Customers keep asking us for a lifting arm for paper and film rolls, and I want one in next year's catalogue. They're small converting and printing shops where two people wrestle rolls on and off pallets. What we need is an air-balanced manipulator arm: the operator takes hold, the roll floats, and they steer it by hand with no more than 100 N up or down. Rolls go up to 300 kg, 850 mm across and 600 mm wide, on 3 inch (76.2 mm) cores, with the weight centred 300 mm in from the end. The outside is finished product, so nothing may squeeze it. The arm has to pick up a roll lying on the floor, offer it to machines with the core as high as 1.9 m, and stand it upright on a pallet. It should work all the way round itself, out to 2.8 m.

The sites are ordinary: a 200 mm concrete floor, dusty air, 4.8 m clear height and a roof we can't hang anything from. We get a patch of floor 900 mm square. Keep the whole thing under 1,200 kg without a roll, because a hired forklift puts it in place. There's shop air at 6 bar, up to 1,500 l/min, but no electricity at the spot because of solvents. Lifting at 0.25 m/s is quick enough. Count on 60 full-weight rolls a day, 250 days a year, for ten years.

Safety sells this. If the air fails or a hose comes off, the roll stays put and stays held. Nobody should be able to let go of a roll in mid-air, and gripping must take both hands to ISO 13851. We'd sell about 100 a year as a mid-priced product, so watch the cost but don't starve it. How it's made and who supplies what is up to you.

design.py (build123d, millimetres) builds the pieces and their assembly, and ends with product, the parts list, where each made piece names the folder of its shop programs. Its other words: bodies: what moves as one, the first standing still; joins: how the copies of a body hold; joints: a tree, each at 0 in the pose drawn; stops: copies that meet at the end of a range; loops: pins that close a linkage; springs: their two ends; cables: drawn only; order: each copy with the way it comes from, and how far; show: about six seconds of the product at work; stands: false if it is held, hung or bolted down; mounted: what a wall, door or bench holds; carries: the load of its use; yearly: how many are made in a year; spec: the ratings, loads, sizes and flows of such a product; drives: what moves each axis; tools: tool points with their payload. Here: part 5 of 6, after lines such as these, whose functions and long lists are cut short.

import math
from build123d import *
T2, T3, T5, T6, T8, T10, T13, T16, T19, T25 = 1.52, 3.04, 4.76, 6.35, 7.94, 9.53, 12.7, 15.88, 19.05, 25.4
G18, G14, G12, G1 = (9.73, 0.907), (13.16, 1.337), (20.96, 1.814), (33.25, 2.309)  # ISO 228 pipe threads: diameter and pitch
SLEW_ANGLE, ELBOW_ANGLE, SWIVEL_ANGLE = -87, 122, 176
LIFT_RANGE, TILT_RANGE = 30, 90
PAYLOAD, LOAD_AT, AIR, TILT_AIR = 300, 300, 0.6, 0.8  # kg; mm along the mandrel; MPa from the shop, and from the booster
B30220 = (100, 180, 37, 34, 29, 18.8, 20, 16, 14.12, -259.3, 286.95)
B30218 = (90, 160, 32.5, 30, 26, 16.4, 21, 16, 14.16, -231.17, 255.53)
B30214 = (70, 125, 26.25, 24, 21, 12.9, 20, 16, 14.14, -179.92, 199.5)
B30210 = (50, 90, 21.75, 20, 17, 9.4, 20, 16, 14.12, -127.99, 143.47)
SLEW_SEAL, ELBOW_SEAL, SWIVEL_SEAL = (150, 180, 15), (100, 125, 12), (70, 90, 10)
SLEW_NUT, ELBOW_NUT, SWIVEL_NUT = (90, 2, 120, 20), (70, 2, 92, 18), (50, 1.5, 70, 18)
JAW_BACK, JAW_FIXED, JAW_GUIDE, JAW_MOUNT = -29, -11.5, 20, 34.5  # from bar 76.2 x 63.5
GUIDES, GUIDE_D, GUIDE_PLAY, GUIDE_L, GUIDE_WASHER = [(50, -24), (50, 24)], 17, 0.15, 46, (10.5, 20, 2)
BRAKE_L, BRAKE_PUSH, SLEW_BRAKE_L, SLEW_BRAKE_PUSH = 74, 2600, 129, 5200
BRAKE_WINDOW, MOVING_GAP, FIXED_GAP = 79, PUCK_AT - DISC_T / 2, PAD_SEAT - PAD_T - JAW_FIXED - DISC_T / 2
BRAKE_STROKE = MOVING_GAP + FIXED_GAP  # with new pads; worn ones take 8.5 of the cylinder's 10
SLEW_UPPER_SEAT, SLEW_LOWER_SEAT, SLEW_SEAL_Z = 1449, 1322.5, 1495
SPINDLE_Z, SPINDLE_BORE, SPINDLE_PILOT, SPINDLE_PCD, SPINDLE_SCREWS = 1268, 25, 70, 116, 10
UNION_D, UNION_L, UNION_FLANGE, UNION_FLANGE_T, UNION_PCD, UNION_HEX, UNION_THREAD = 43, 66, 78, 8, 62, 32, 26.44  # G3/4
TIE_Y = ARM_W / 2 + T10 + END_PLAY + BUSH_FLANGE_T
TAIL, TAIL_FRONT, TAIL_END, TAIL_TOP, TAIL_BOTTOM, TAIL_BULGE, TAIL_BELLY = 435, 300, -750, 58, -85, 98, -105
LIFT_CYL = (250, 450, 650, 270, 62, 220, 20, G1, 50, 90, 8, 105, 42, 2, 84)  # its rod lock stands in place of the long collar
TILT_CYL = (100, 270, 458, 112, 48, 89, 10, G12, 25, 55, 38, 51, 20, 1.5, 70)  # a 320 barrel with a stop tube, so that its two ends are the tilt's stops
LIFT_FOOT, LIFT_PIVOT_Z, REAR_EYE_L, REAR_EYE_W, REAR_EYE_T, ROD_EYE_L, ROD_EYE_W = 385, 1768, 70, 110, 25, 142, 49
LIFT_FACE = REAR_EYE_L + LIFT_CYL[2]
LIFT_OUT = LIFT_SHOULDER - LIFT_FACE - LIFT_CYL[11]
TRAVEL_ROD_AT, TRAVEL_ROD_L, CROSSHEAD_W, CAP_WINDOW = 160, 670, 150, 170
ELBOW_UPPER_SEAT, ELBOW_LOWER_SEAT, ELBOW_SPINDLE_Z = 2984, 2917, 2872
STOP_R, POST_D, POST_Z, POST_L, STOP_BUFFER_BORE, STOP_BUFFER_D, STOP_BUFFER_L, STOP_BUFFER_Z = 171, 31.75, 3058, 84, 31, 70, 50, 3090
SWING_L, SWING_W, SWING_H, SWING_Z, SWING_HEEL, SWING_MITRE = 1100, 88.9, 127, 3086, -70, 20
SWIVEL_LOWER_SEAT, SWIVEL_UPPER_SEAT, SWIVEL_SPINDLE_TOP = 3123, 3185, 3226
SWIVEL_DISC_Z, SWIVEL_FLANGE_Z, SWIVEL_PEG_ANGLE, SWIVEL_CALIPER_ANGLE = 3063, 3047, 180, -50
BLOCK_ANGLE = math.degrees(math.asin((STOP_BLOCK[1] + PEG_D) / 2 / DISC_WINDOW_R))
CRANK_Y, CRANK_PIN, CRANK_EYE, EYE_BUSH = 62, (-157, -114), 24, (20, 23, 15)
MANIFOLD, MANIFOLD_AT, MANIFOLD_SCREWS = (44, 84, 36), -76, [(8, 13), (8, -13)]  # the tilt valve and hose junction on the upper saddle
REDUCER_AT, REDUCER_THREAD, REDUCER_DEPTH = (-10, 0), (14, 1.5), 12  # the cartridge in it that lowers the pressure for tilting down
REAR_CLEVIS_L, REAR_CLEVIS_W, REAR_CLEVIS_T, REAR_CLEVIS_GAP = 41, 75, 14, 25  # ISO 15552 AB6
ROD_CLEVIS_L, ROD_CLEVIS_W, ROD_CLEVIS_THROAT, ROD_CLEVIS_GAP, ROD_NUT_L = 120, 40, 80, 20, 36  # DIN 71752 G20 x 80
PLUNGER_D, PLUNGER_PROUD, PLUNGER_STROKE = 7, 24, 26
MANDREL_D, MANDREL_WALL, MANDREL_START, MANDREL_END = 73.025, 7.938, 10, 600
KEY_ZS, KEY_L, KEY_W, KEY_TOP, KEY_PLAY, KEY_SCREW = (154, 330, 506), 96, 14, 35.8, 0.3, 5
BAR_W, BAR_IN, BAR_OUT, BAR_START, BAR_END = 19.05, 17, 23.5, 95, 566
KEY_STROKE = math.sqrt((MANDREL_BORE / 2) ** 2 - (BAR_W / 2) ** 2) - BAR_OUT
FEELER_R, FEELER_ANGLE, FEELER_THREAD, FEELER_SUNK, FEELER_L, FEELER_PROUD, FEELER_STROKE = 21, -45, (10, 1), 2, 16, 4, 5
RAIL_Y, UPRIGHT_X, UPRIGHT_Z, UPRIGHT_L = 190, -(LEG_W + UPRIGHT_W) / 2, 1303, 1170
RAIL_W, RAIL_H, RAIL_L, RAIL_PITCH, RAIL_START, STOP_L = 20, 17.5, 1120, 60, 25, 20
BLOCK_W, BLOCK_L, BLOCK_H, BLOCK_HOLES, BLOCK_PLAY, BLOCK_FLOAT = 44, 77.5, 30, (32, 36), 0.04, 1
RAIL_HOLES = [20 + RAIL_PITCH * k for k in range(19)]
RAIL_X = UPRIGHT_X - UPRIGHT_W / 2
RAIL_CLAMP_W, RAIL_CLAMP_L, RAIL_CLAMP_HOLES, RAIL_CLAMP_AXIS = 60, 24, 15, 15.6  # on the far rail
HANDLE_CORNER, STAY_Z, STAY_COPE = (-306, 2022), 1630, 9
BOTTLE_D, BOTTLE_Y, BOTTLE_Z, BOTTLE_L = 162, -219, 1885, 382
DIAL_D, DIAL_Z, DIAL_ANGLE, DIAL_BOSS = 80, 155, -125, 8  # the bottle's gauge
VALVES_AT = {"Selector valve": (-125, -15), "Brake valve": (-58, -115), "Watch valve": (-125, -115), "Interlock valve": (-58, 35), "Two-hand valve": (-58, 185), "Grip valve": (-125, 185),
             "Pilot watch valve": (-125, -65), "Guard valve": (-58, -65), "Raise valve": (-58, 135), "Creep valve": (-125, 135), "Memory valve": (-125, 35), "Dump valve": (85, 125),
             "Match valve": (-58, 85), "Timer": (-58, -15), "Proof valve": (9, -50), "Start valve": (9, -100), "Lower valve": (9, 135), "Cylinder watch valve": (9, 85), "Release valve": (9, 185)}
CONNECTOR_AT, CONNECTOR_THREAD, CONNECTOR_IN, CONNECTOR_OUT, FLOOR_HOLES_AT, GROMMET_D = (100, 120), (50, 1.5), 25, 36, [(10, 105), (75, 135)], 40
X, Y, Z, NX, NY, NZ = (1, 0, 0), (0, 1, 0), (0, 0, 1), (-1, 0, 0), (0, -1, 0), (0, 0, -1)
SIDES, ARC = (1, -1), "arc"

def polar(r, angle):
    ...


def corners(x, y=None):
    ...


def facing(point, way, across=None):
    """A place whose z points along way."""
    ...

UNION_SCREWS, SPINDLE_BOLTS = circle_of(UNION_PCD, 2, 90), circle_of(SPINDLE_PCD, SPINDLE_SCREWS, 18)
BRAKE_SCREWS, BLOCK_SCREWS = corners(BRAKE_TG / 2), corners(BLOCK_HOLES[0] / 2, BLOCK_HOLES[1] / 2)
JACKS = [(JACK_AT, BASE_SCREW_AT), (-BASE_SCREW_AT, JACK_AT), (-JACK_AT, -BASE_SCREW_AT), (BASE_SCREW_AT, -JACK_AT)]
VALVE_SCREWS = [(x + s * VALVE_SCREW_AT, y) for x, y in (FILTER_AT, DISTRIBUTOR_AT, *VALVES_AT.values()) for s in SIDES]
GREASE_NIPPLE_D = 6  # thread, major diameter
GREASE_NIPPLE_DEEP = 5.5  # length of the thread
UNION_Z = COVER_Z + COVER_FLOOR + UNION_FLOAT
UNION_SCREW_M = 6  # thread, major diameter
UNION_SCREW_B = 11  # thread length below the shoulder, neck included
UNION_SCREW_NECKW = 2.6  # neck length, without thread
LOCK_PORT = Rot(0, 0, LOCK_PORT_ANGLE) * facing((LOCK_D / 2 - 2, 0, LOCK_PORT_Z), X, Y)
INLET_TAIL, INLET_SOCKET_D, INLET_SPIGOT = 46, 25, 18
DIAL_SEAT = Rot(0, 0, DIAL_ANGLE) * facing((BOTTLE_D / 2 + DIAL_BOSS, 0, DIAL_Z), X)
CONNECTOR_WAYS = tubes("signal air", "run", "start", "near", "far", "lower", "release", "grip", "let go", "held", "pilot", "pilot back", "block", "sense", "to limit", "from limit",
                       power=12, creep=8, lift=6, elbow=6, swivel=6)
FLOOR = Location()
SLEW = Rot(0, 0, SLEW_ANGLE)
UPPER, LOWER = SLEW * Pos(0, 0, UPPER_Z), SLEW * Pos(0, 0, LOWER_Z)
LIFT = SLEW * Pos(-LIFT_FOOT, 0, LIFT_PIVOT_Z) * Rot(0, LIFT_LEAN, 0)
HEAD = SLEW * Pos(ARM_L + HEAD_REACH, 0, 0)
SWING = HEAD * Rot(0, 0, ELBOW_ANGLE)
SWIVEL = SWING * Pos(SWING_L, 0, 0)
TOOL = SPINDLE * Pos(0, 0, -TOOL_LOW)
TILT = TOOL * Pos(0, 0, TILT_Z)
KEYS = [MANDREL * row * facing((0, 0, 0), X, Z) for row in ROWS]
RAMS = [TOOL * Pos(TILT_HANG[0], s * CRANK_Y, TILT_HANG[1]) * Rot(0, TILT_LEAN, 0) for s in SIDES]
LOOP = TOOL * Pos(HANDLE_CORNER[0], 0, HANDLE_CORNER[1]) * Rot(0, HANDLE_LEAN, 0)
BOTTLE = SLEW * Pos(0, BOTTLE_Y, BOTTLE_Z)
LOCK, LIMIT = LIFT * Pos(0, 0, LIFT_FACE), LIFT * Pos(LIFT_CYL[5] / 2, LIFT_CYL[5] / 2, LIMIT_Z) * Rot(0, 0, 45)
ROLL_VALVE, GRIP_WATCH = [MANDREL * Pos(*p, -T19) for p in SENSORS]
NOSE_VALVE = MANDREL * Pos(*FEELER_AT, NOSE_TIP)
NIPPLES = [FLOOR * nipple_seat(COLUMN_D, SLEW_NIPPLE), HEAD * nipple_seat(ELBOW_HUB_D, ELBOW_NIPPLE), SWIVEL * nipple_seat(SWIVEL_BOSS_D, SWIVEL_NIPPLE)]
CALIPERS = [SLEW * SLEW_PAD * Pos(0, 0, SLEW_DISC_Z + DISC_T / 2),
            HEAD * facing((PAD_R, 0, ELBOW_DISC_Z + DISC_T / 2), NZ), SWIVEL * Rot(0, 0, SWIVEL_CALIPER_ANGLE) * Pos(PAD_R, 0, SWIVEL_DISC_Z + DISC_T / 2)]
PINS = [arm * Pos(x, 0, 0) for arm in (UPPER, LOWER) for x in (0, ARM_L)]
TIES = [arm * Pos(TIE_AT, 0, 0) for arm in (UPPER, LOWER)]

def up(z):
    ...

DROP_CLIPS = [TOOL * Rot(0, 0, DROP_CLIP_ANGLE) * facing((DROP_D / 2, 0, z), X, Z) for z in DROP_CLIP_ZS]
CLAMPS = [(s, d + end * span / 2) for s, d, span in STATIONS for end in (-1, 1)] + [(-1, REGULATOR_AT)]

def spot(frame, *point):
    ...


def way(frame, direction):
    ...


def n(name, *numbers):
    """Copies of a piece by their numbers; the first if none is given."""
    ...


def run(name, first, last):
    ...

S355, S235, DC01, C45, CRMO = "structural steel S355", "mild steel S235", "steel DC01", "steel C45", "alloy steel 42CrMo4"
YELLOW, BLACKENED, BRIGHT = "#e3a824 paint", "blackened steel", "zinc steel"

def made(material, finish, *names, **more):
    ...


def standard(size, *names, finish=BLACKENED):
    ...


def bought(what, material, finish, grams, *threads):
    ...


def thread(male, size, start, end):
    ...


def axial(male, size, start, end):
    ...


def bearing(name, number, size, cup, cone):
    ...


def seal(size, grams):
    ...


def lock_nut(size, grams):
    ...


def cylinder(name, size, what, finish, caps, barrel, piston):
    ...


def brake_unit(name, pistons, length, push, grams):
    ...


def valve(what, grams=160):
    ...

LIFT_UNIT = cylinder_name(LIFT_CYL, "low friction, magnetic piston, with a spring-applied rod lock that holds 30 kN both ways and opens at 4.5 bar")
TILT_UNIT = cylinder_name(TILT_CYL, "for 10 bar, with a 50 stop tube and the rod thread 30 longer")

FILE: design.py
ARM_BEARING_UNIT = "sealed spherical roller bearing BS2-2308-2RS, 40 x 90 x 38, greased for life"
ROLL_UNIT = f"3/2 plunger valve, normally shut, spring return, opens at 3 of its {PLUNGER_STROKE} stroke, M12 neck"
NOSE_UNIT = "2/2 plunger bleed valve, normally shut, spring return, threaded body M10 x 1, for 4 mm tube"
RAIL_UNIT = f"pair of self-aligning profile rails 20, {RAIL_L} long, with two fixed and two floating plain-bearing carriages"
REEL_UNIT = "constant-force spring reel, 160 N over 700, with a 2 mm steel cord"
CLAMP_UNIT = "spring-loaded hand clamp for aluminium profile rail 20, slips at 250 N"
UNION_UNIT = "rotary air union, one passage, G3/4 rotor, flanged, with push-in sockets for 16 mm tube"
STATION_UNIT = "pneumatic control station with 22 mm hand valves"

PIECES = {
    **made(S355, YELLOW, "Floor plate", "Column", "Inlet boss", "Base gusset", "Column flange", "Flange rib", "Slew hub", "Stub rib", "Housing flange", "Housing tube", "Housing stiffener",
           "Cylinder shelf", "Carrier bar", "Fork base", "Fork plate", "Fork top", "Fork rib", "Upper arm tube", "Lower arm tube", "Arm neck", "Arm boss", "Tie pad", "Tie link", "Tail plate", "Weight hanger",
           "Head cheek", "Upper deck", "Lower deck", "Head front", "Elbow ledge", "Elbow hub", "Swing foot", "Swing tube", "Swing end", "Foot rib", "Swing neck", "Swivel boss", "Swing gusset",
           "Swivel ledge", "Drop flange", "Drop tube", "Drop rib", "Upper joint flange", "Joint rib", "Lug saddle", "Cylinder lug", "Lower joint flange", "Leg", "Leg rib", "Tilt boss",
           "Stop wall", "Stop post", "Stop block", "Crank plate", "Front plate", "Cross bar", "Upright", "Carriage plate", "Handle loop", "Handle stay"),
    **made(S355, YELLOW, "Base plate", threads=[thread(False, 16, (*p, 0), (*p, T19)) for p in JACKS]),
    **made(S355, BLACKENED, "Slew disc", "Slew plate", "Brake disc", "Stop peg", "Cap plate", "Caliper shelf", "Crosshead", "Swivel cap", "Clamp arm", "Clamp cap", "Mandrel flange"),
    **made(C45, BLACKENED, "Pin cap", "Pivot cap", "Tie cap", "Bearing spacer", "Rear eye spacer", "Rod eye spacer", "Elbow cap", "Caliper body", "Pad carrier", "Joint pilot", "Tilt bearing"),
    **made(C45, "ground steel", "Arm pin", "Cylinder pin", "Tie pin", "Hanging pin"),
    **made(C45, YELLOW, "Tilt pin"),
    **made(CRMO, "bright steel", "Slew spindle"),
    **made(CRMO, BLACKENED, "Elbow spindle", "Swivel spindle", "Guide sleeve"),
    **made(S235, BRIGHT, "Counterweight", "Valve plate"),
    **made(S355, "chrome", "Mandrel tube"),
    **made(C45, "chrome", "Mandrel nose"),
    **made("aluminium 6061-T6", "anodised aluminium", "Slew cover", "Key bar", "Bladder liner"),
    **made("brass C360", "brass", "Root nipple", "End nipple"),
    **made("spring steel", "spring steel", "Key spring", "Caliper spring"),
    **made(DC01, YELLOW, "Cabinet", "Cabinet cover"),

    **standard("ISO4762 M4x8", "Swivel cap screw"), **standard("ISO4762 M4x10", "Elbow cap screw"), **standard("ISO4762 M5x10", "Filter screw"), **standard("ISO4762 M5x12", "Reel screw"),
    **standard("ISO4762 M5x16", "Rail screw", "Carriage screw"), **standard("ISO4762 M5x35", "Clamp screw", "Valve screw"), **standard("ISO4762 M5x45", "Manifold screw"),
    **standard("ISO4762 M6x10", "Clip screw"), **standard("ISO4762 M6x12", "Cord screw"), **standard("ISO4762 M6x20", "Rail stop screw", "Station screw"),
    **standard("ISO4762 M5x55", "Slew cover screw"), **standard("ISO4762 M6x85", "Brake cylinder screw", "Booster screw"), **standard("ISO4762 M6x140", "Slew brake screw"),
    **standard("ISO4762 M8x16", "Bottle screw"), **standard("ISO4762 M8x20", "Slew disc screw"), **standard("ISO4762 M8x25", "Cabinet screw"), **standard("ISO4762 M8x35", "Upright screw"),
    **standard("ISO4762 M10x25", "Rear clevis screw", "Shelf screw"), **standard("ISO4762 M10x60", "Guide screw"), **standard("ISO4762 M12x25", "Hanger screw"),
    **standard("ISO4762 M12x30", "Weight screw", "Drop screw", "Joint screw"), **standard("ISO4762 M12x40", "Mandrel screw"), **standard("ISO4762 M16x35", "Base screw", "Foot screw"),
    **standard("ISO4762 M16x45", "Jack screw"), **standard("ISO4762 M16x50", "Spindle screw", "Housing screw"), **standard("ISO4762 M16x70", "Column bolt", "Fork bolt"),
    **standard("ISO4762 M20x50", "Cap plate screw", "Rear eye screw"),
    **standard("ISO10642 M6x20", "Tilt bearing screw"), **standard("ISO10642 M8x20", "Tie cap screw"), **standard("ISO10642 M8x25", "Brake disc screw"),
    **standard("ISO10642 M10x25", "Pad screw"), **standard("ISO10642 M12x30", "Pin cap screw"), **standard("ISO4026 M6x10", "Nose screw"), **standard("ISO4026 M8x12", "Tilt pin screw"),
    **standard("ISO4032 M16", "Column nut", "Fork nut", "Travel nut"), **standard("ISO4035 M16", "Jack nut"), **standard("ISO7040 M16", "Pin nut"),
    **standard("ISO7089 M5", "Carriage washer"), **standard("ISO7089 M10", "Guide washer"), **standard("ISO7089 M16", "Foot washer"),
    **standard("ISO4032 M16", "Anchor nut", finish=BRIGHT), **standard("ISO7089 M16", "Anchor washer", finish=BRIGHT), **standard("ISO4035 M10", "Gauge nut", finish=BRIGHT),
    **standard("ISO4035 M20x1.5", "Nipple nut", finish=BRIGHT), **standard(f"ROD M16x{TRAVEL_ROD_L}", "Travel rod", finish=BRIGHT), **standard("TAPPING 4.2x9.5", "Cover screw", finish=BRIGHT),
    "Flange dowel": bought("slotted spring pin ISO 8752 8 x 40, heavy duty, 42.76 kN", "spring steel", "oiled spring steel", 8.903),
    "Grease nipple": bought("grease nipple M6, DIN 71412 A, straight", "zinc steel", BRIGHT, 3.1, axial(True, GREASE_NIPPLE_D, -GREASE_NIPPLE_DEEP, 0)),
    "Travel washer": bought("heavy washer 17 x 40 x 6, DIN 7349", S235, BRIGHT, 48),
    "Travel buffer": bought("hollow polyurethane buffer 15.5 x 40 x 32, 90 Shore A", "TPU", "black rubber", 42),
    "Travel bush": bought("plain plastic bush 17 x 21 x 12", "acetal (POM)", "black plastic", 2),
    "Stop buffer": bought("polyurethane buffer sleeve 31 x 70 x 50, 90 Shore A", "TPU", "black rubber", 185),
    "Rail buffer": bought("rubber end buffer 28 x 20 x 13 with a steel sleeve for M6", "rubber NR", "black rubber", 12),
    "Bronze bush": bought("flanged composite bush 25 x 28 x 16.5, flange 35, self-lubricating", "steel with bronze and PTFE lining", "bronze", 19),
    "Brake pad": bought("round brake pad 36 x 9, moulded friction lining, friction 0.4 on steel", "brake friction lining", "dark brown plastic", 19),

    **bearing("Upper slew", 30220, B30220, 1204, 2446), **bearing("Lower slew", 30218, B30218, 825, 1675), **bearing("Elbow", 30214, B30214, 412, 838),
    **bearing("Swivel", 30210, B30210, 178, 362),
    "Arm bearing outer ring": bought(ARM_BEARING_UNIT, "bearing steel 100Cr6", "ground steel", 440), "Arm bearing inner ring": bought(ARM_BEARING_UNIT, "bearing steel 100Cr6", "ground steel", 670),
    "Slew seal": seal(SLEW_SEAL, 210), "Elbow seal": seal(ELBOW_SEAL, 105), "Swivel seal": seal(SWIVEL_SEAL, 55),
    "Slew lock nut": lock_nut(SLEW_NUT, 730), "Elbow lock nut": lock_nut(ELBOW_NUT, 370), "Swivel lock nut": lock_nut(SWIVEL_NUT, 240),
    **cylinder("Lift", LIFT_CYL, LIFT_UNIT, "black paint", 24000, 9000, 13000), **cylinder("Tilt", TILT_CYL, TILT_UNIT, "aluminium", 3300, 1400, 2350),
    "Rod lock": bought(LIFT_UNIT, C45, "black paint", 13000, thread(False, G18, spot(LOCK_PORT, 0, 0, 0), spot(LOCK_PORT, 0, 0, -7.5))),
    **brake_unit("Brake", "two", BRAKE_L, BRAKE_PUSH, 1000), **brake_unit("Slew brake", "four", SLEW_BRAKE_L, SLEW_BRAKE_PUSH, 1850),
    "Anchor stud": bought("bonded anchor stud M16", "bolt steel 23MnB4", BRIGHT, 80, axial(True, 16, 0, 50)),  # it is bonded 160 deep in the concrete, and drawn and weighed only above the floor
    "Air inlet": bought("venting ball valve with coupling plug, G1 spigot and a swivelling push-in socket with a steel grab ring for 16 mm tube, 16 bar", "brass", "nickel", 380, axial(True, G1, 0, -INLET_SPIGOT)),
    "Union body": bought(UNION_UNIT, "aluminium", "anodised aluminium", 290, *[thread(False, 6, (*p, 0), (*p, UNION_FLANGE_T)) for p in UNION_SCREWS]),
    "Union rotor": bought(UNION_UNIT, "stainless steel", "stainless steel", 260, axial(True, (UNION_THREAD, 1.814), SPINDLE_Z - UNION_Z, SPINDLE_Z - UNION_Z + 14)),
    "Union screw": bought("shoulder screw 8 x 10, M6, ISO 7379, 12.9", "alloy steel 12.9", BLACKENED, 11.1, axial(True, UNION_SCREW_M, -UNION_SCREW_NECKW, -UNION_SCREW_B)),
    "Rear eye": bought("rear eye mount ISO 15552 MP4 for a 250 cylinder, bushed 40", "aluminium", "black paint", 6500),
    "Rod eye": bought("spherical rod eye ISO 8139, M42 x 2, pin 40", C45, BLACKENED, 2400, axial(False, LIFT_CYL[12:14], -ROD_EYE_L, 62 - ROD_EYE_L)),
    "Rear clevis": bought("narrow rear clevis ISO 15552 AB6 for a 100 cylinder, pin 20", "cast iron", "#3f4552 paint", 1700),
    "Rod clevis": bought("rod clevis DIN 71752 G20 x 80, M20 x 1.5", C45, BLACKENED, 900, axial(False, TILT_CYL[12:14], -ROD_CLEVIS_L, -ROD_CLEVIS_THROAT)),
    "Rod nut": bought("long rod nut M20 x 1.5", C45, BRIGHT, 130, axial(False, TILT_CYL[12:14], 0, ROD_NUT_L)),
    "Crank pin": bought("shoulder screw ISO 7379, 20 x 40, M16", CRMO, BLACKENED, 200, axial(True, 16, -ROD_CLEVIS_W, -ROD_CLEVIS_W - 22)),
    "Eye bush": bought("wrapped composite bush 20 x 23 x 15", "steel with bronze and PTFE lining", "bronze", 11),
    "Port elbow": bought("compact push-in elbow G1/8 for 6 mm tube", "brass", "black plastic", 13, axial(True, G18, 0, -5.9)),
    "Throttle elbow": bought("one-way flow control G1/2, meter-out, with a piloted check valve, 10 bar, for 6 mm tube and 4 mm pilot tube", "brass", "nickel", 85, axial(True, G12, 0, -11)),
    "Grip check valve": bought("piloted check valve G1/8 for 4 mm tubes, with a test port for a screwed 4 mm steel pipe", "brass", "nickel", 30, axial(True, G18, 0, -5.9)),
    "Grip watch valve": bought("3/2 pressure sequence valve, normally shut, set to open over 4.5 bar, M12 neck, with an inlet for a screwed 4 mm steel pipe", "brass", "nickel", 80, axial(True, 12, 0, T19 - 1)),
    "Roll valve": bought(ROLL_UNIT, "brass", "nickel", 90, axial(True, 12, 0, T19 - 1)), "Roll plunger": bought(ROLL_UNIT, "stainless steel", "stainless steel", 24),
    "Nose valve": bought(NOSE_UNIT, "brass", "nickel", 8, axial(True, FEELER_THREAD, -FEELER_SUNK, -FEELER_SUNK - FEELER_L)), "Nose plunger": bought(NOSE_UNIT, "stainless steel", "stainless steel", 1),
    "Limit valve": bought("magnetic proximity valve 3/2, normally open, with two outlets and a clip for an 18 tie rod", "PA6", "black plastic", 60),
    "Booster": bought("booster regulator 2:1, 500 l/min, set to 8 bar", "aluminium", "aluminium", 2200),
    "Vent silencer": bought("sintered exhaust silencer G1", "sintered bronze", "bronze", 130, axial(True, G1, 0, -16)),
    "Relay": bought("piloted precision air relay, 3000 l/min, with blocking valve, a throttled piloted check valve for the 8 mm tube, silencer and G1 nipple", "aluminium", "grey paint", 950, axial(True, G1, 0, -16)),
    "Air bottle": bought("air receiver 7 litres, 11 bar, with feet", "mild steel S235", YELLOW, 5200, axial(False, G12, BOTTLE_L + 12, BOTTLE_L - 4), axial(False, G12, -10, 6),
                         thread(False, G14, spot(DIAL_SEAT, 0, 0, 0), spot(DIAL_SEAT, 0, 0, -DIAL_BOSS - 6))),
    "Bottle gauge": bought("pressure gauge 80, 0 to 10 bar, G1/4 at the back", "mild steel S235", "black paint", 210, axial(True, G14, 0, -11)),
    "Safety valve": bought("safety valve G1/2, 8 bar", "brass", "brass", 120, axial(True, G12, 0, -11)),
    "Drain tee": bought("drain cock G1/2 with a side port for 12 mm tube", "brass", "nickel", 130, axial(True, G12, 0, -11)),
    "Filter regulator": bought("filter regulator G1/2 with gauge and bracket, 0.5 to 8 bar", "aluminium", "grey paint", 620),
    "Distributor": bought("distributor block with non-return valve and a test port before it, 16, 12, 6 and 4 mm tube", "aluminium", "anodised aluminium", 340),
    "Selector valve": valve("3/2 and 5/2 memory valves on one spool, air-piloted both ways, with a manual override"),
    "Brake valve": valve("air-piloted 3/2 valve, normally shut and venting"),
    "Dump valve": valve("air-piloted 3/2 valve for 12 mm tube, normally shut and venting", 220),
    "Watch valve": valve("3/2 pressure sequence valve, normally shut, set to open over 5 bar"),
    "Pilot watch valve": valve("3/2 pressure sequence valve, normally shut, set to open over 1.5 bar"),
    "Guard valve": valve("air-piloted 3/2 valve, normally shut, with a shuttle valve for two pilots and a manual override"),
    **{name: valve("two-pressure (AND) valve", 120) for name in ("Raise valve", "Lower valve", "Release valve", "Proof valve")},
    "Creep valve": valve("air-piloted 5/3 valve, shut in the middle, with two sealed throttles and a shuttle valve across its pilots", 220),
    "Memory valve": valve("5/2 memory valve, air-piloted both ways, with a shuttle valve for two pilots on one side"),
    "Match valve": valve("3/2 differential pressure valve, normally shut, opens when one pressure comes within 0.1 bar of the other"),
    "Timer": valve("3/2 time-delay valve, normally shut, set to 2 s, with a reset pilot", 180),
    "Start valve": valve("self-holding 3/2 start valve, normally shut and venting, drops out when its inlet vents"),
    "Cylinder watch valve": valve("3/2 pressure sequence valve, normally shut, set to open over 1 bar"),
    "Interlock valve": valve("5/2 pressure sequence valve, set to change over 0.4 bar under the empty balance"),
    "Two-hand valve": bought("pneumatic two-hand control block", "aluminium", "blue anodised aluminium", 170),
    "Grip valve": valve("5/2 memory valve, air-piloted both ways"),
    "Balance regulator": bought("precision regulator, 0 to 6 bar, with a locking knob, push-in ports and a panel neck M30 x 1.5", "aluminium", "dark grey plastic", 340, axial(True, (30, 1.5), 0, -14)),
    "Regulator nut": bought("panel nut M30 x 1.5", "brass", "nickel", 25, axial(False, (30, 1.5), 0, 6)),
    "Gauge": bought("panel pressure gauge 50, 0 to 10 bar, M10 stem", "stainless steel", "stainless steel", 85, axial(True, 10, 0, -16)),
    "Grip regulator": bought("regulator G1/8 with gauge, locking knob, return flow and bracket, set to 5.5 bar", "aluminium", "aluminium", 260),
    "Tube connector": bought(f"multi-tube bulkhead connector M50 x 1.5, {len(CONNECTOR_WAYS)} ways", "aluminium", "black plastic", 260, axial(True, CONNECTOR_THREAD, 0, 14)),
    "Connector nut": bought("panel nut M50 x 1.5", "brass", "nickel", 60, axial(False, CONNECTOR_THREAD, 0, 7)),
    "Grommet": bought("thin-walled grommet 34 for a 40 mm hole", "rubber NBR", "black rubber", 5),
    "Hose bush": bought("push-in cable bush 20 for a 25 mm hole", "PA6", "black plastic", 3),
    "Tool manifold": bought("air-piloted 5/3 valve, venting in the middle, on a multi-tube sub-base with pilot outlets, a restrictor and a cartridge seat", "aluminium", "black paint", 380,
                            thread(False, REDUCER_THREAD, (*REDUCER_AT, MANIFOLD[2]), (*REDUCER_AT, MANIFOLD[2] - REDUCER_DEPTH - 2))),
    "Tilt reducer": bought("relieving pressure reducer cartridge M14 x 1.5 with return flow, set to 3 bar and sealed", "brass", "nickel", 50, axial(True, REDUCER_THREAD, 0, -REDUCER_DEPTH)),
    "Plate spacer": bought("spacer sleeve 8.4 x 16 x 6", "mild steel S235", BRIGHT, 7),
    "Bladder": bought("air-shaft bladder 34 x 540", "rubber NR", "black rubber", 190),
    "Ferrule": bought("crimp ferrule for 28 mm hose", "aluminium", "aluminium", 9),
    "Hose clip": bought("rubber-lined hose clip 34 x 15 with a closing ear", "galvanised steel DX51D", "black rubber", 26),
    "Drop clip": bought("rubber-lined P-clip 34 x 15", "galvanised steel DX51D", "black rubber", 18),
    "Rail": bought(RAIL_UNIT, "aluminium", "anodised aluminium", 900),
    **{name: bought(RAIL_UNIT, "aluminium", "anodised aluminium", 170, *[thread(False, 5, (*p, BLOCK_H), (*p, BLOCK_H - 6)) for p in BLOCK_SCREWS]) for name in ("Rail block", "Floating block")},

    "Spring reel": bought(REEL_UNIT, "stainless steel", "black plastic", 850), "Cord eye": bought("crimped cord eye for M6", "stainless steel", "stainless steel", 5),
    "Rail clamp": bought(CLAMP_UNIT, C45, "nickel", 200, *[thread(False, 5, (*p, BLOCK_H), (*p, BLOCK_H - 6)) for p in corners(RAIL_CLAMP_HOLES / 2)],
                         thread(False, 6, (RAIL_CLAMP_W / 2, 0, RAIL_CLAMP_AXIS), (RAIL_W / 2 + 1, 0, RAIL_CLAMP_AXIS))),
    "Clamping lever": bought(CLAMP_UNIT, "zinc", "black powder coat", 70, axial(True, 6, 0, 24)),
    "Short station": bought(STATION_UNIT, "aluminium", "light grey paint", 320), "Long station": bought(STATION_UNIT, "aluminium", "light grey paint", 430),
    "Grip button": bought(STATION_UNIT, "PA6", "green plastic", 70), "Black button": bought(STATION_UNIT, "PA6", "black plastic", 70),
    "Stop button": bought(STATION_UNIT, "PA6", "red plastic", 85), "Tilt lever": bought(STATION_UNIT, "zinc", "chrome", 120),
    "Brake selector": bought(STATION_UNIT, "PA6", "black plastic", 90), "Release button": bought(STATION_UNIT, "PA6", "blue plastic", 70),
    "Cable tie": bought("cable tie 4.8 x 120", "PA6", "white plastic", 1),
}

MEMBERS = {}


def put(body, copies, frame=FLOOR, direction=Z, travel=80, path=None):
    """A step of the order; it also enters the copies in their body. Parts of one unit name a body each."""
    for k, copy in enumerate(copies):
        MEMBERS.setdefault(body if isinstance(body, str) else body[k], []).append(copy)
    return {"put": copies, "path": [way(frame, move) for move in path]} if path else {"put": copies, "from": way(frame, direction), "travel": travel}


def group(name, frame, direction, travel, *steps):
    """What is built aside, and the step that brings it in."""
    return [{"group": name, "steps": list(steps)}, {"put": ["@" + name], "from": way(frame, direction), "travel": travel}]


def around(body, name, first, angles, frame=FLOOR):
    return [put(body, n(name, first + k), frame, (*polar(1, angle), 0), 60) for k, angle in enumerate(angles)]


def ringed(body, name, lift, frame=FLOOR):
    """Six screws or nuts round a flange, each brought in from the side and then along its hole."""
    return [put(body, n(name, k + 1), frame, path=[(0, 0, lift), (*polar(160, angle + 30), 0)]) for k, angle in enumerate(SIX)]


def both(body, name, first, frame, travel=50, each=1):
    """Copies that come in from the two sides, the near ones first."""
    return [put(body, run(name, first + k * each, first + (k + 1) * each - 1), frame, (0, s, 0), travel) for k, s in enumerate(SIDES)]


def pinned(body, pin, k, cap="Pivot cap", screw=None):
    """A pin with its two caps, from the k-th, and their screws."""
    return [put(body, pin, SLEW, Y, 240), *both(body, cap, k, SLEW), *both(body, "Pin cap screw", screw or k, SLEW)]


def arm_end(arm, k):
    return group(f"arm end {k}", SLEW, X if k % 2 == 0 else NX, 100, put(arm, n("Arm neck", k)), put(arm, n("Arm boss", k), SLEW, X if k % 2 == 0 else NX))


def arm_bearings(arm, holder, k):
    near, far = [n("Arm bearing outer ring", i) + n("Arm bearing inner ring", i) for i in (2 * k - 1, 2 * k)]
    return [put(holder, n("Bearing spacer", k), SLEW, Y, 140), put((arm, holder), near, SLEW, Y, 50), put((arm, holder), far, SLEW, NY, 50)]


def brake(k):
    place, holder, body, pad = CALIPERS[k - 1], BRAKE_HOLDERS[k - 1], BRAKES[k - 1] + " caliper", BRAKES[k - 1] + " pad"
    return [*group(f"caliper {k}", place, X, 90, put(body, n("Caliper body", k)), put(body, n("Brake pad", k), place, Z, 60), put(body, n("Caliper spring", k), place, Z, 30)),
            put(holder, n("Guide sleeve", 2 * k - 1, 2 * k), place, NZ, 70), put(holder, n("Guide washer", 2 * k - 1, 2 * k), place, NZ, 30), put(holder, n("Guide screw", 2 * k - 1, 2 * k), place, NZ, 85),
            *group(f"brake cylinder {k}", place, Z, 62 if k == 1 else 70, put((body, pad), BRAKE_UNITS[k - 1]), put(pad, n("Pad carrier", k), place, NZ, 20),
                   put(pad, n("Pad screw", k), place, NZ, 40), put(pad, n("Brake pad", k + 3), place, NZ, 20)),
            put(body, BRAKE_BOLTS[k - 1], place, Z, 145 if k == 1 else 90), put(body, n("Port elbow", k), place, X, 20)]


def travel_stop(k):
    first = 6 * k - 5
    return group(f"travel rod {k}", LIFT, Z, 320, put("lift rod", n("Travel rod", k)), put("lift rod", n("Travel buffer", k), LIFT, Z, 170), put("lift rod", n("Travel washer", k), LIFT, Z, 130),
                 put("lift rod", n("Travel nut", first + 3), LIFT, Z, 130), put("lift rod", n("Travel nut", first + 2), LIFT, Z, 110), put("lift rod", n("Travel nut", first + 1), LIFT, Z, 65))


def tilt_ram(k, s):
    ram, barrel, rod = RAMS[k - 1], f"{NEAR_FAR[k - 1]} tilt barrel", f"{NEAR_FAR[k - 1]} tilt rod"
    return [*group(f"tilt cylinder {k}", TOOL, NX, 150, put((barrel, barrel, rod), n("Tilt cylinder", k) + n("Tilt barrel", k) + n("Tilt piston", k)), put(barrel, n("Rear clevis", k), ram, NZ, 30),
                   put(barrel, run("Rear clevis screw", 4 * k - 3, 4 * k), ram, NZ, 40), put(rod, n("Rod nut", k), ram, Z, 75), put(rod, n("Rod clevis", k), ram, Z, 40),
                   put(barrel, n("Throttle elbow", 2 * k - 1, 2 * k), ram, NX, 20)),
            put(rod, n("Crank pin", k), TOOL, (0, s, 0), 70), put(rod, n("Pin nut", k), TOOL, path=[(0, -23 * s, 0), (0, 0, -90)])]


def rail_screws(covered):
    """Those that lie under a carriage as drawn, or the others."""
    heights = [UPRIGHT_Z + RAIL_START + z for z in RAIL_HOLES] * 2
    return [f"Rail screw-{k + 1}" for k, z in enumerate(heights) if covered == any(abs(z - at) < BLOCK_L / 2 + 5 for at in (STAY_Z, HANDLE_CORNER[1]))]


def keyed(k):
    key = f"key bar {k}"
    return [{"group": key, "steps": [put(key, n("Key bar", k)), put(key, n("Key spring", 2 * k - 1, 2 * k), KEYS[k - 1], Z, 12)]},
            {"put": ["@" + key], "path": [way(KEYS[k - 1], (0, 0, -BAR_IN - 9)), way(KEYS[k - 1], (MANDREL_END, 0, 0))]}]


BRAKES, NEAR_FAR, SIX = ("slew", "elbow", "swivel"), ("near", "far"), [60 * k for k in range(6)]
BRAKE_HOLDERS, BRAKED = ("housing", "head", "swing arm"), ("Slew disc-1", "Brake disc-1", "Brake disc-2")
BRAKE_UNITS = [n("Slew brake cylinder") + n("Slew brake piston"), *[n("Brake cylinder", k) + n("Brake piston", k) for k in (1, 2)]]
BRAKE_BOLTS = [run("Slew brake screw", 1, 4), run("Brake cylinder screw", 1, 4), run("Brake cylinder screw", 5, 8)]
CARRIAGES = [n("Floating block", 1, 2), n("Rail block", 1, 2)]
STATION_PARTS = [n("Short station", k) + n("Grip button", k) + n("Tilt lever", k) + n("Black button", k) for k in (1, 2)] + \
                [n("Long station", k) + n("Grip button", k + 2) + n("Black button", k + 2) + n("Stop button", k) + n("Brake selector", k) + n("Release button", k) for k in (1, 2)]

# Screws and plain nuts take medium thread-locker, and pipe threads sealant. The three upright pivots are greased by their nipples; the arm bearings are sealed, and bushes and carriages run dry
# The column is plumbed with the jack screws and shimmed on site; it is drawn on a level floor, without shims
ORDER = [
    put("base", n("Floor plate")), put("base", run("Anchor stud", 1, 8)), put("base", run("Anchor washer", 1, 8)), put("base", run("Anchor nut", 1, 8)),
    *group("column", FLOOR, Z, 100, put("base", n("Base plate")), put("base", n("Column")), *around("base", "Base gusset", 1, (45, 135, 225, 315)), put("base", n("Column flange")),
           *around("base", "Flange rib", 1, SIX), put("base", n("Inlet boss"), FLOOR, Y, 30),
           put("base", run("Jack nut", 1, 4)), put("base", run("Jack screw", 1, 4))),
    put("base", run("Base screw", 1, 8)),
    *group("stub", FLOOR, Z, 200, put("base", n("Slew hub")), put("base", n("Column flange", 2), FLOOR, NZ), *around("base", "Stub rib", 1, SIX),
           put(("base", "housing"), n("Upper slew cup") + n("Upper slew cone")), put("base", n("Slew seal")), put("housing", n("Slew spindle"), travel=260),
           put(("base", "housing"), n("Lower slew cup") + n("Lower slew cone"), FLOOR, NZ), put("housing", n("Slew lock nut"), FLOOR, NZ),
           put(("base", "housing"), n("Union body") + n("Union rotor"), FLOOR, NZ), put("base", n("Slew cover"), FLOOR, NZ, 120),
           put("base", run("Slew cover screw", 1, 4), FLOOR, NZ), put("base", n("Union screw", 1, 2), FLOOR, NZ), put("base", n("Grease nipple", 1), NIPPLES[0], Z, 15)),
    *ringed("base", "Column bolt", 75), *ringed("base", "Column nut", -25), put("base", n("Air inlet"), FLOOR, Y, 55),
    put("base", n("Slew disc")), put("base", run("Slew disc screw", 1, 6)),
    put("housing", n("Slew plate")), put("housing", run("Spindle screw", 1, SPINDLE_SCREWS)), put("housing", n("Flange dowel", 1, 2)),
    *group("housing", FLOOR, Z, 100, put("housing", n("Housing flange")), put("housing", n("Housing tube")), put("housing", n("Housing flange", 2)), put("housing", n("Housing stiffener"), SLEW, X),
           *around("housing", "Flange rib", 7, SIX[1:], SLEW), *around("housing", "Flange rib", 12, SIX[1:], SLEW), put("housing", n("Cylinder shelf", 1, 2), SLEW, NX),
           *both("housing", "Carrier bar", 1, SLEW, each=2), put("housing", n("Flange dowel", 3, 4))),
    *ringed("housing", "Housing screw", 55, SLEW), *brake(1),
    *group("fork", FLOOR, Z, 100, put("housing", n("Fork base")), put("housing", n("Fork plate", 1, 2)), put("housing", n("Fork top")), *both("housing", "Fork rib", 1, SLEW, each=2)),
    *ringed("housing", "Fork bolt", 75, SLEW), *ringed("housing", "Fork nut", -25, SLEW),

    *group("lower arm", SLEW, X, 250, put("lower arm", n("Lower arm tube")), *arm_end("lower arm", 3), *arm_end("lower arm", 4), *both("lower arm", "Tie pad", 3, SLEW),
           *arm_bearings("lower arm", "housing", 3), *arm_bearings("lower arm", "head", 4)),
    *pinned("housing", n("Arm pin", 3), 5),
    *group("upper arm", SLEW, X, 900, put("upper arm", n("Upper arm tube")), *arm_end("upper arm", 1), *arm_end("upper arm", 2), *both("upper arm", "Tail plate", 1, SLEW), *both("upper arm", "Tie pad", 1, SLEW),
           *arm_bearings("upper arm", "housing", 1), *arm_bearings("upper arm", "head", 2)),
    *pinned("housing", n("Arm pin", 1), 1),
    *group("head", SLEW, X, 200, put("head", n("Elbow hub")), put("head", n("Upper deck")), put("head", n("Lower deck"), FLOOR, NZ), put("head", n("Head front"), SLEW, X),
           put("head", n("Stop wall"), SLEW, NX), put("head", n("Stop post")),
           *both("head", "Head cheek", 1, SLEW), put("head", n("Elbow ledge"), SLEW, X), put("head", n("Grease nipple", 2), NIPPLES[1], Z, 15),
           put("head", n("Caliper shelf")), put("head", n("Shelf screw", 1, 2), travel=40)),
    *pinned("head", n("Arm pin", 2), 3), *pinned("head", n("Arm pin", 4), 7),
    put("upper arm", n("Tie pin", 1), SLEW, Y, 200), put("lower arm", n("Tie pin", 2), SLEW, Y, 200),
    *[step for k, s in ((1, 1), (2, -1)) for step in group(f"tie link {k}", SLEW, (0, s, 0), 50, put(f"{NEAR_FAR[k - 1]} tie", n("Tie link", k)), put(f"{NEAR_FAR[k - 1]} tie", n("Bronze bush", 2 * k - 1, 2 * k), SLEW, (0, -s, 0), 25))],
    *[step for arm, first in (("upper arm", 1), ("lower arm", 3)) for name in ("Tie cap", "Tie cap screw") for step in both(arm, name, first, SLEW)],

    *group("lift cylinder", SLEW, NX, 700, put(("lift barrel", "lift barrel", "lift barrel", "lift rod"), n("Lift cylinder") + n("Lift barrel") + n("Rod lock") + n("Lift piston")),
           put("lift barrel", n("Rear eye"), LIFT, NZ), put("lift barrel", run("Rear eye screw", 1, 4), LIFT, NZ), put("lift barrel", n("Relay"), LIFT, X, 25), put("lift barrel", n("Vent silencer"), LIFT, X, 25),
           put("lift barrel", n("Limit valve"), LIMIT, X, 45),
           *group("cap plate", LIFT, Z, 440, put("lift barrel", n("Cap plate")), put("lift barrel", n("Travel bush", 1, 2), LIFT, Z, 20)), put("lift barrel", run("Cap plate screw", 1, 4), LIFT),
           put("lift barrel", n("Port elbow", 4), LOCK * LOCK_PORT, Z, 20), *travel_stop(1), *travel_stop(2), put("lift rod", n("Crosshead"), LIFT, Z, 100),
           put("lift rod", n("Rod eye"), LIFT, Z, 90), put("lift rod", n("Travel nut", 1, 7), LIFT, Z, 30), put("lift rod", n("Travel buffer", 3, 4), LIFT, NZ, 90),
           put("lift rod", n("Travel washer", 3, 4), LIFT, NZ, 60), put("lift rod", n("Travel nut", 5, 11), LIFT, NZ, 60), put("lift rod", n("Travel nut", 6, 12), LIFT, NZ, 45)),
    put("housing", n("Rear eye spacer", 1, 2), FLOOR, NZ, 120), *pinned("housing", n("Cylinder pin", 1), 1, "Pin cap", 9),
    put("upper arm", n("Rod eye spacer", 1, 2), travel=120), *pinned("upper arm", n("Cylinder pin", 2), 3, "Pin cap", 11),
    *group("counterweight", SLEW, NX, 250, put("upper arm", n("Counterweight")), *both("upper arm", "Weight hanger", 1, SLEW), *both("upper arm", "Weight screw", 1, SLEW, each=2)),
    *both("upper arm", "Hanger screw", 1, SLEW, each=2),

    put(("head", "swing arm"), n("Elbow cup") + n("Elbow cone")), put("head", n("Elbow seal")),
    *group("elbow spindle", FLOOR, Z, 200, put("swing arm", n("Elbow spindle")), put("swing arm", n("Brake disc"), FLOOR, NZ, 200), put("swing arm", run("Brake disc screw", 1, 6), FLOOR, NZ, 40)),
    put(("head", "swing arm"), n("Elbow cup", 2) + n("Elbow cone", 2), FLOOR, NZ), put("swing arm", n("Elbow lock nut"), FLOOR, NZ), put("head", n("Elbow cap"), FLOOR, NZ),
    put("head", run("Elbow cap screw", 1, 4), FLOOR, NZ, 20), *brake(2), put("head", n("Stop buffer"), travel=60),
    *group("swing arm", FLOOR, Z, 60, put("swing arm", n("Swing tube")), put("swing arm", n("Swing foot"), FLOOR, NZ), put("swing arm", n("Swing end"), SWING, NX), *both("swing arm", "Foot rib", 1, SWING),
           *group("swivel boss", SWING, X, 60, put("swing arm", n("Swivel boss")), put("swing arm", n("Swing neck"), SWING, NX), put("swing arm", n("Swivel ledge"), CALIPERS[2], X)),
           *both("swing arm", "Swing gusset", 1, SWING), put("swing arm", n("Stop block"), FLOOR, NZ, 20), put("swing arm", n("Grease nipple", 3), NIPPLES[2], Z, 15),
           put("swing arm", n("Caliper shelf", 2), FLOOR, NZ), put("swing arm", n("Shelf screw", 3, 4), FLOOR, NZ, 40)),
    put("swing arm", run("Foot washer", 1, 4), travel=20), put("swing arm", run("Foot screw", 1, 4), travel=40),
    put(("swing arm", "tool"), n("Swivel cup") + n("Swivel cone"), FLOOR, NZ), put("swing arm", n("Swivel seal"), FLOOR, NZ),
    *group("swivel spindle", FLOOR, NZ, 180, put("tool", n("Swivel spindle")), *group("swivel disc", FLOOR, Z, 180, put("tool", n("Brake disc", 2)), put("tool", n("Stop peg"), travel=20)),
           put("tool", run("Brake disc screw", 7, 12), travel=40)),
    put(("swing arm", "tool"), n("Swivel cup", 2) + n("Swivel cone", 2)), put("tool", n("Swivel lock nut")), put("swing arm", n("Swivel cap")), put("swing arm", run("Swivel cap screw", 1, 4)),
    *brake(3),

    *group("drop tube", FLOOR, NZ, 60, put("tool", n("Drop tube")), put("tool", n("Drop flange")), put("tool", n("Upper joint flange"), FLOOR, NZ), *around("tool", "Drop rib", 1, (60, 180, 300), TOOL),
           *around("tool", "Joint rib", 1, (-60, 0, 60), TOOL), put("tool", n("Lug saddle", 1), TOOL, NX), put("tool", n("Lug saddle", 2), TOOL, NX), *both("tool", "Cylinder lug", 1, TOOL), *both("tool", "Eye bush", 1, TOOL, 25),
           put("tool", n("Tool manifold"), TOOL, NX), put("tool", n("Manifold screw", 1, 2), travel=50), put("tool", n("Tilt reducer"), travel=20)),
    *ringed("tool", "Drop screw", -35, TOOL),
    *group("leg", FLOOR, NZ, 60, put("tool", n("Leg")), put("tool", n("Lower joint flange")), *around("tool", "Leg rib", 1, (0, 180), TOOL), put("tool", n("Tilt boss"), TOOL, Y, 110),
           put("tool", run("Cross bar", 1, 3), TOOL, NX), put("tool", n("Joint pilot")),
           *both("tool", "Upright", 1, TOOL), *both("tool", "Upright screw", 1, TOOL, each=3)),
    *ringed("tool", "Joint screw", -35, TOOL),
    *group("tilt bracket", FLOOR, NZ, 200, put("tilt bracket", n("Front plate")), put("tilt bracket", n("Crank plate", 1, 2), TOOL, NX), *both("tilt bracket", "Eye bush", 3, TOOL, 25),
           *[step for k, s in ((1, 1), (2, -1)) for step in group(f"tilt bearing {k}", TOOL, (0, s, 0), 40, put("tilt bracket", n("Tilt bearing", k)), put("tilt bracket", n("Bronze bush", k + 4), TOOL, (0, -s, 0), 25))],
           *both("tilt bracket", "Tilt bearing screw", 1, TOOL, 30, 4),
           *group("mandrel", TOOL, X, 40, put("tilt bracket", n("Mandrel flange")), put("tilt bracket", n("Mandrel tube"), TOOL, X), put("tilt bracket", n("Bladder liner"), TOOL, X, 620),
                  *[step for k in (1, 2, 3, 4) for step in keyed(k)],
                  *group("bladder", TOOL, X, 660, put("tilt bracket", n("Bladder")), put("tilt bracket", n("Ferrule", 1), TOOL, NX, 30), put("tilt bracket", n("Ferrule", 2), TOOL, X, 30),
                         put("tilt bracket", n("Root nipple"), TOOL, NX, 30), put("tilt bracket", n("End nipple"), TOOL, X, 30)),
                  put("tilt bracket", n("Nipple nut"), TOOL, NX, 20), put("tilt bracket", n("Mandrel nose"), TOOL, X, 40), *both("tilt bracket", "Nose screw", 1, TOOL, 15),
                  put(("tilt bracket", "nose plunger"), n("Nose valve") + n("Nose plunger"), TOOL, X, 25)),
           put("tilt bracket", run("Mandrel screw", 1, 4), TOOL, NX, 45), put("tilt bracket", n("Grip check valve"), TOOL, NX, 15),
           put("tilt bracket", n("Grip watch valve"), TOOL, NX, 25), put(("tilt bracket", "roll plunger"), n("Roll valve") + n("Roll plunger"), TOOL, NX, 75)),
    put("tool", n("Tilt pin"), TOOL, Y, 170), put("tool", n("Tilt pin screw"), FLOOR, NZ, 40),
    *tilt_ram(1, 1), *tilt_ram(2, -1), put("tool", n("Hanging pin"), TOOL, Y, 210), *both("tool", "Tie cap", 5, TOOL), *both("tool", "Tie cap screw", 5, TOOL),
    *[put(("tool", "handle", "handle"), n("Rail", k) + CARRIAGES[k - 1], TOOL, (0, s, 0), 60) for k, s in ((1, 1), (2, -1))],
    put("tool", rail_screws(False), TOOL, NX, 25), {**put("tool", rail_screws(True), TOOL, NX, 25), "aside": {block: [0, 0, 2 * RAIL_PITCH] for pair in CARRIAGES for block in pair}},
    put("tool", run("Rail buffer", 1, 4), TOOL, NX, 15), put("tool", run("Rail stop screw", 1, 4), TOOL, NX, 25),
    put("tool", n("Spring reel")), put("tool", n("Reel screw", 1, 2), TOOL, X, 20),
    put("handle", n("Rail clamp") + n("Clamping lever"), TOOL, NX, 30),
    *group("handle", TOOL, NX, 300, put("handle", n("Handle loop")), put("handle", n("Handle stay", 1, 2), TOOL, X), put("handle", n("Carriage plate", 1, 2), TOOL, X),
           put("handle", run("Clamp arm", 1, len(CLAMPS)), LOOP, NX, 30), *[put("handle", n("Clamp cap", k + 1), LOOP, path=[(20, 0, 0), (0, 90 * s, 0)]) for k, (s, _) in enumerate(CLAMPS)],
           put("handle", run("Clamp screw", 1, 2 * len(CLAMPS)), LOOP, X, 40),
           *[put("handle", parts, LOOP, X, 60) for parts in STATION_PARTS], put("handle", n("Grip regulator"), LOOP, X, 60), put("handle", run("Station screw", 1, len(CLAMPS)), LOOP, X, 25)),
    *[put("handle", run(name, *copies), TOOL, path=[(-20, 0, 0), (0, 90 * s, 0)]) for name in ("Carriage washer", "Carriage screw") for s, copies in zip(SIDES, ((1, 8), (9, 20)))],
    put("handle", n("Cord eye"), TOOL, NX, 20), put("handle", n("Cord screw"), TOOL, NX, 20), {**put("handle", n("Cable tie")), "in_place": "tied"},

    *group("air bottle", SLEW, NY, 60, put("housing", n("Air bottle")), put("housing", n("Safety valve")), put("housing", n("Drain tee"), FLOOR, NZ)), put("housing", run("Bottle screw", 1, 4), SLEW, NY, 25),
    put("housing", n("Bottle gauge"), BOTTLE * DIAL_SEAT, Z, 20),
    put("housing", n("Hose bush", 2), SLEW, Y, 40), put("housing", n("Cabinet"), SLEW, Y), put("housing", n("Grommet", 3), SLEW, Y, 200), put("housing", run("Plate spacer", 1, 4), SLEW, Y, 200),
    put("housing", n("Valve plate"), SLEW, Y, 200), put("housing", n("Hose bush"), SLEW, Y, 200), put("housing", run("Cabinet screw", 1, 4), SLEW, Y, 200),
    put("housing", n("Balance regulator", 1, 2), SLEW, path=[(0, 0, 66), (0, 170, 0)]), put("housing", n("Regulator nut", 1, 2), FLOOR, NZ, 70),
    put("housing", [f"{name}-1" for name in ("Filter regulator", "Distributor", *VALVES_AT)], SLEW, Y, 200),
    put("housing", n("Filter screw", 1, 2) + run("Valve screw", 1, len(VALVE_SCREWS) - 2), SLEW, Y, 200),
    put("housing", n("Tube connector"), SLEW, path=[(0, 0, -45), (0, 130, 0)]), put("housing", n("Connector nut"), travel=45), put("housing", n("Grommet", 1, 2), FLOOR, NZ, 20),
    put("housing", n("Booster"), SLEW, Y, 120), put("housing", n("Booster screw", 1, 2), SLEW, Y, 100),
    put("housing", n("Gauge", 1, 2), SLEW, NX, 25), put("housing", n("Gauge nut", 1, 2), SLEW, path=[(18, 0, 0), (0, 90, 0)]),
    put("housing", n("Cabinet cover"), SLEW, Y, 40), put("housing", n("Cover screw", 1, 2), travel=20), put("housing", n("Cover screw", 3, 4), FLOOR, NZ, 20),
    put("upper arm", run("Hose clip", 1, 3)), put("upper arm", run("Clip screw", 1, 3), travel=20), put("swing arm", run("Hose clip", 4, 6)), put("swing arm", run("Clip screw", 4, 6), travel=20),
    put("tool", n("Drop clip", 1, 2), DROP_CLIPS[0], Z, 40), put("tool", n("Clip screw", 7, 8), DROP_CLIPS[0], Z, 20),
]


def joined(how, first, *others):
    return [[first, other, how] for copies in others for other in copies]


def paired(how, firsts, seconds):
    return [[a, b, how] for a, b in zip(firsts, seconds)]


# The column's two ends, and the last 60 of each gusset and rib on it, are bevelled and welded through; those tips are then ground to a 150 radius into the tube, which makes them
# class 80 of EN 1993-1-9: half a million half-turns with the rated roll at full reach. The mandrel's weld lies in its flange's bevel
# The slew hub bends both ways like the column, so it too is welded through to its flange, with a 7 fillet over the bevel, before the ribs go on
# All other welds are MAG fillets; the beads are not drawn
JOINS = [
    *joined("weld", "Column-1", n("Base plate"), n("Column flange"), n("Inlet boss"), run("Base gusset", 1, 4), run("Flange rib", 1, 6)),
    *joined("weld", "Base plate-1", run("Base gusset", 1, 4)), *joined("weld", "Column flange-1", run("Flange rib", 1, 6)),
    *joined("weld", "Slew hub-1", n("Column flange", 2), run("Stub rib", 1, 6)), *joined("weld", "Column flange-2", run("Stub rib", 1, 6)),
    *joined("weld", "Housing tube-1", n("Housing flange", 1, 2), n("Housing stiffener"), run("Flange rib", 7, 16), n("Cylinder shelf", 1, 2), run("Carrier bar", 1, 4)),
    *joined("weld", "Housing flange-1", n("Housing stiffener"), run("Flange rib", 7, 11)), *joined("weld", "Housing flange-2", n("Housing stiffener"), run("Flange rib", 12, 16)),
    *joined("weld", "Fork base-1", n("Fork plate", 1, 2), run("Fork rib", 1, 4)),
    *joined("weld", "Fork plate-1", n("Fork top"), n("Fork rib", 1, 2)), *joined("weld", "Fork plate-2", n("Fork top"), n("Fork rib", 3, 4)),
    *paired("weld", run("Arm neck", 1, 4), run("Arm boss", 1, 4)),
    *joined("weld", "Upper arm tube-1", n("Arm neck", 1, 2), n("Tie pad", 1, 2), n("Tail plate", 1, 2)),
    *joined("weld", "Lower arm tube-1", n("Arm neck", 3, 4), n("Tie pad", 3, 4)),
    *joined("weld", "Stop wall-1", n("Upper deck"), n("Head cheek", 1, 2), n("Stop post")), ["Brake disc-2", "Stop peg-1", "weld"],
    *[join for deck in ("Upper deck-1", "Lower deck-1") for join in joined("weld", deck, n("Elbow hub"), n("Head front"), n("Head cheek", 1, 2))],
    *joined("weld", "Head front-1", n("Head cheek", 1, 2), n("Elbow ledge")),
    *joined("weld", "Swing tube-1", n("Swing foot"), n("Swing end"), n("Foot rib", 1, 2), n("Swing neck"), n("Swing gusset", 1, 2), n("Stop block")), *joined("weld", "Swing foot-1", n("Foot rib", 1, 2)),
    *joined("weld", "Swivel boss-1", n("Swing neck"), n("Swivel ledge"), n("Swing gusset", 1, 2)),
    *joined("weld", "Drop tube-1", n("Drop flange"), n("Upper joint flange"), run("Drop rib", 1, 3), run("Joint rib", 1, 3), n("Lug saddle", 1, 2)),
    *joined("weld", "Drop flange-1", run("Drop rib", 1, 3)), *joined("weld", "Upper joint flange-1", run("Joint rib", 1, 3)),
    *joined("weld", "Lug saddle-1", n("Cylinder lug", 1, 2)), *joined("weld", "Lug saddle-2", n("Cylinder lug", 1, 2)),
    *joined("weld", "Leg-1", n("Lower joint flange"), n("Leg rib", 1, 2), n("Tilt boss"), run("Cross bar", 1, 3)), *joined("weld", "Lower joint flange-1", n("Leg rib", 1, 2)),
    *joined("weld", "Front plate-1", n("Crank plate", 1, 2)), ["Mandrel flange-1", "Mandrel tube-1", "weld"],
    *joined("weld", "Handle loop-1", n("Handle stay", 1, 2), n("Carriage plate", 1, 2)), *paired("weld", n("Handle stay", 1, 2), n("Carriage plate", 1, 2)),

    *joined("press", "Slew hub-1", n("Upper slew cup"), n("Lower slew cup"), n("Slew seal")), *joined("press", "Slew spindle-1", n("Upper slew cone"), n("Lower slew cone")),
    *joined("press", "Elbow hub-1", n("Elbow cup", 1, 2), n("Elbow seal")), *joined("press", "Elbow spindle-1", n("Elbow cone", 1, 2)),
    *joined("press", "Swivel boss-1", n("Swivel cup", 1, 2), n("Swivel seal")), *joined("press", "Swivel spindle-1", n("Swivel cone", 1, 2)),
    *[join for k in (1, 2, 3, 4) for join in joined("press", f"Arm boss-{k}", n("Arm bearing outer ring", 2 * k - 1, 2 * k))],
    *joined("press", "Slew plate-1", n("Flange dowel", 1, 2)), *joined("press", "Housing flange-2", n("Flange dowel", 3, 4)),
    *paired("press", n("Tie link", 1, 1, 2, 2) + n("Tilt bearing", 1, 2), run("Bronze bush", 1, 6)), *paired("press", n("Cylinder lug", 1, 2) + n("Crank plate", 1, 2), run("Eye bush", 1, 4)),
    *joined("press", "Cap plate-1", n("Travel bush", 1, 2)), *paired("press", n("Travel rod", 1, 2, 1, 2), run("Travel buffer", 1, 4)), ["Stop post-1", "Stop buffer-1", "press"],
    ["Lower joint flange-1", "Joint pilot-1", "glue"], ["Mandrel tube-1", "Bladder liner-1", "glue"], ["Lift cylinder-1", "Limit valve-1", "clamp"], *paired("press", ["Valve plate-1", "Housing tube-1"], n("Hose bush", 1, 2)),
    *paired("glue", run("Caliper body", 1, 3) + run("Pad carrier", 1, 3), run("Brake pad", 1, 6)),
    *joined("crimp", "Bladder-1", n("Ferrule", 1, 2), n("Root nipple"), n("End nipple")),
    *joined("clamp", "Handle loop-1", run("Clamp arm", 1, len(CLAMPS)), run("Clamp cap", 1, len(CLAMPS))),
]


def hinge(name, on, moves, frame, at, axis, **more):
    return {"name": name, "type": "hinge", "on": on, "moves": moves, "at": spot(frame, *at), "axis": way(frame, axis), **more}


def slide(name, on, moves, frame, at, axis, travel, **more):
    return {**hinge(name, on, moves, frame, at, axis, **more), "type": "slide", "range": travel}


def loop(first, second, frame, at=(0, 0, 0)):
    return {"between": [first, second], "at": spot(frame, *at), "axis": way(frame, Y)}


ELBOW_END = 180 - math.degrees(math.asin((SWING_W + STOP_BUFFER_D) / 2 / STOP_R))
ELBOW_RANGE = [-ELBOW_END - ELBOW_ANGLE, ELBOW_END - ELBOW_ANGLE]
SWIVEL_RANGE = [180 + BLOCK_ANGLE - SWIVEL_PEG_ANGLE - SWIVEL_ANGLE, 540 - BLOCK_ANGLE - SWIVEL_PEG_ANGLE - SWIVEL_ANGLE]
HANDLE_RANGE = [UPRIGHT_Z + RAIL_START + BLOCK_L / 2 - STAY_Z, UPRIGHT_Z + RAIL_START + RAIL_L - BLOCK_L / 2 - HANDLE_CORNER[1]]
ORIGIN = (0, 0, 0)

JOINTS = [
    hinge("slew", "base", "housing", FLOOR, (0, 0, SLEW_UPPER_SEAT), Z),
    hinge("lift", "housing", "upper arm", UPPER, ORIGIN, NY, range=[-LIFT_RANGE, LIFT_RANGE]),
    hinge("head pin", "upper arm", "head", PINS[1], ORIGIN, NY),
    hinge("lower arm pin", "housing", "lower arm", LOWER, ORIGIN, NY),
    *[hinge(f"{name} tie pin", "upper arm", f"{name} tie", TIES[0], (0, s * (TIE_Y + T16 / 2), 0), NY) for name, s in zip(NEAR_FAR, SIDES)],
    hinge("lift barrel pin", "housing", "lift barrel", LIFT, ORIGIN, Y),
    slide("lift stroke", "lift barrel", "lift rod", LIFT, (0, 0, LIFT_FACE), Z, [-LIFT_OUT, LIFT_CYL[1] - LIFT_OUT]),
    hinge("elbow", "head", "swing arm", HEAD, (0, 0, ELBOW_UPPER_SEAT), Z, range=ELBOW_RANGE),
    hinge("swivel", "swing arm", "tool", SWIVEL, (0, 0, SWIVEL_LOWER_SEAT), Z, range=SWIVEL_RANGE),
    hinge("tilt", "tool", "tilt bracket", TILT, ORIGIN, Y, range=[0, TILT_RANGE]),
    *[hinge(f"{name} tilt barrel pin", "tool", f"{name} tilt barrel", ram, ORIGIN, Y) for name, ram in zip(NEAR_FAR, RAMS)],
    *[slide(f"{name} tilt stroke", f"{name} tilt barrel", f"{name} tilt rod", ram, (0, 0, REAR_CLEVIS_L + TILT_CYL[2]), Z, [-TILT_CYL[1], 0]) for name, ram in zip(NEAR_FAR, RAMS)],
    slide("handle height", "tool", "handle", TOOL, (RAIL_X, RAIL_Y, STAY_Z), Z, HANDLE_RANGE, holds_by=["Clamping lever-1", "Rail-2"]),
    *[slide(f"key {k + 1}", "tilt bracket", f"key bar {k + 1}", key, (KEY_ZS[1], 0, BAR_OUT), Z, [0, KEY_STROKE], holds_by="load") for k, key in enumerate(KEYS)],
    slide("roll feeler", "tilt bracket", "roll plunger", ROLL_VALVE, ORIGIN, NZ, [0, PLUNGER_STROKE], holds_by="load"),
    slide("nose feeler", "tilt bracket", "nose plunger", NOSE_VALVE, ORIGIN, NZ, [0, FEELER_STROKE], holds_by="load"),
    # With the air let off, the moving pad meets the disc, and the springs then draw the caliper along its guides until the fixed pad presses too
    *[slide(f"{name} float", holder, f"{name} caliper", place, (*GUIDES[0], JAW_GUIDE), Z, [0, FIXED_GAP], holds_by="load") for name, holder, place in zip(BRAKES, BRAKE_HOLDERS, CALIPERS)],
    *[slide(f"{name} brake", f"{name} caliper", f"{name} pad", place, (0, 0, JAW_MOUNT), NZ, [0, BRAKE_STROKE], after={f"{name} float": FIXED_GAP}) for name, place in zip(BRAKES, CALIPERS)],
]

LIFT_PULL = AIR * math.pi * (LIFT_CYL[0] ** 2 - LIFT_CYL[8] ** 2) / 4
TILT_PUSH = 2 * TILT_AIR * math.pi * TILT_CYL[0] ** 2 / 4
LIFT_TORQUE, TILT_TORQUE = round(LIFT_PULL * TAIL / 1000), round(TILT_PUSH * -CRANK_PIN[0] / 1000)


def at(body, place, sign=1):
    """A hose's point at a place, leaving along its z or with sign -1 entering."""
    return [body, spot(place), way(place, (0, 0, sign))]


def via(body, frame, *stations):
    """Points in one frame, each with the hose's heading there."""
    return [at(body, frame * facing(point, heading, Vector(heading).cross(Vector(1, 2, 3)))) for point, heading in stations]


def hose(d, *points):
    return {"d": d, "finish": "black rubber", "through": list(points)}


def arch(first, second, body="housing"):
    """A free bow from one port to another."""
    rise = min(0.62 * (first.position - second.position).length, 125)
    curve = Bezier(first.position, (first * up(rise)).position, (second * up(rise)).position, second.position)
    return [point for k in range(7) for point in via(body, FLOOR, (curve @ (k / 6), curve % (k / 6)))]


def lane(route, across, lift):
    """One of the bundles that run side by side: each point of the route has a body, a frame, a place, a heading and a direction across."""
    places = [(body, frame * facing(point, heading, Vector(heading).cross(Vector(wide)).cross(Vector(heading)))) for body, frame, point, heading, wide in route]
    return [at(body, place * Pos(across, lift)) for body, place in places]
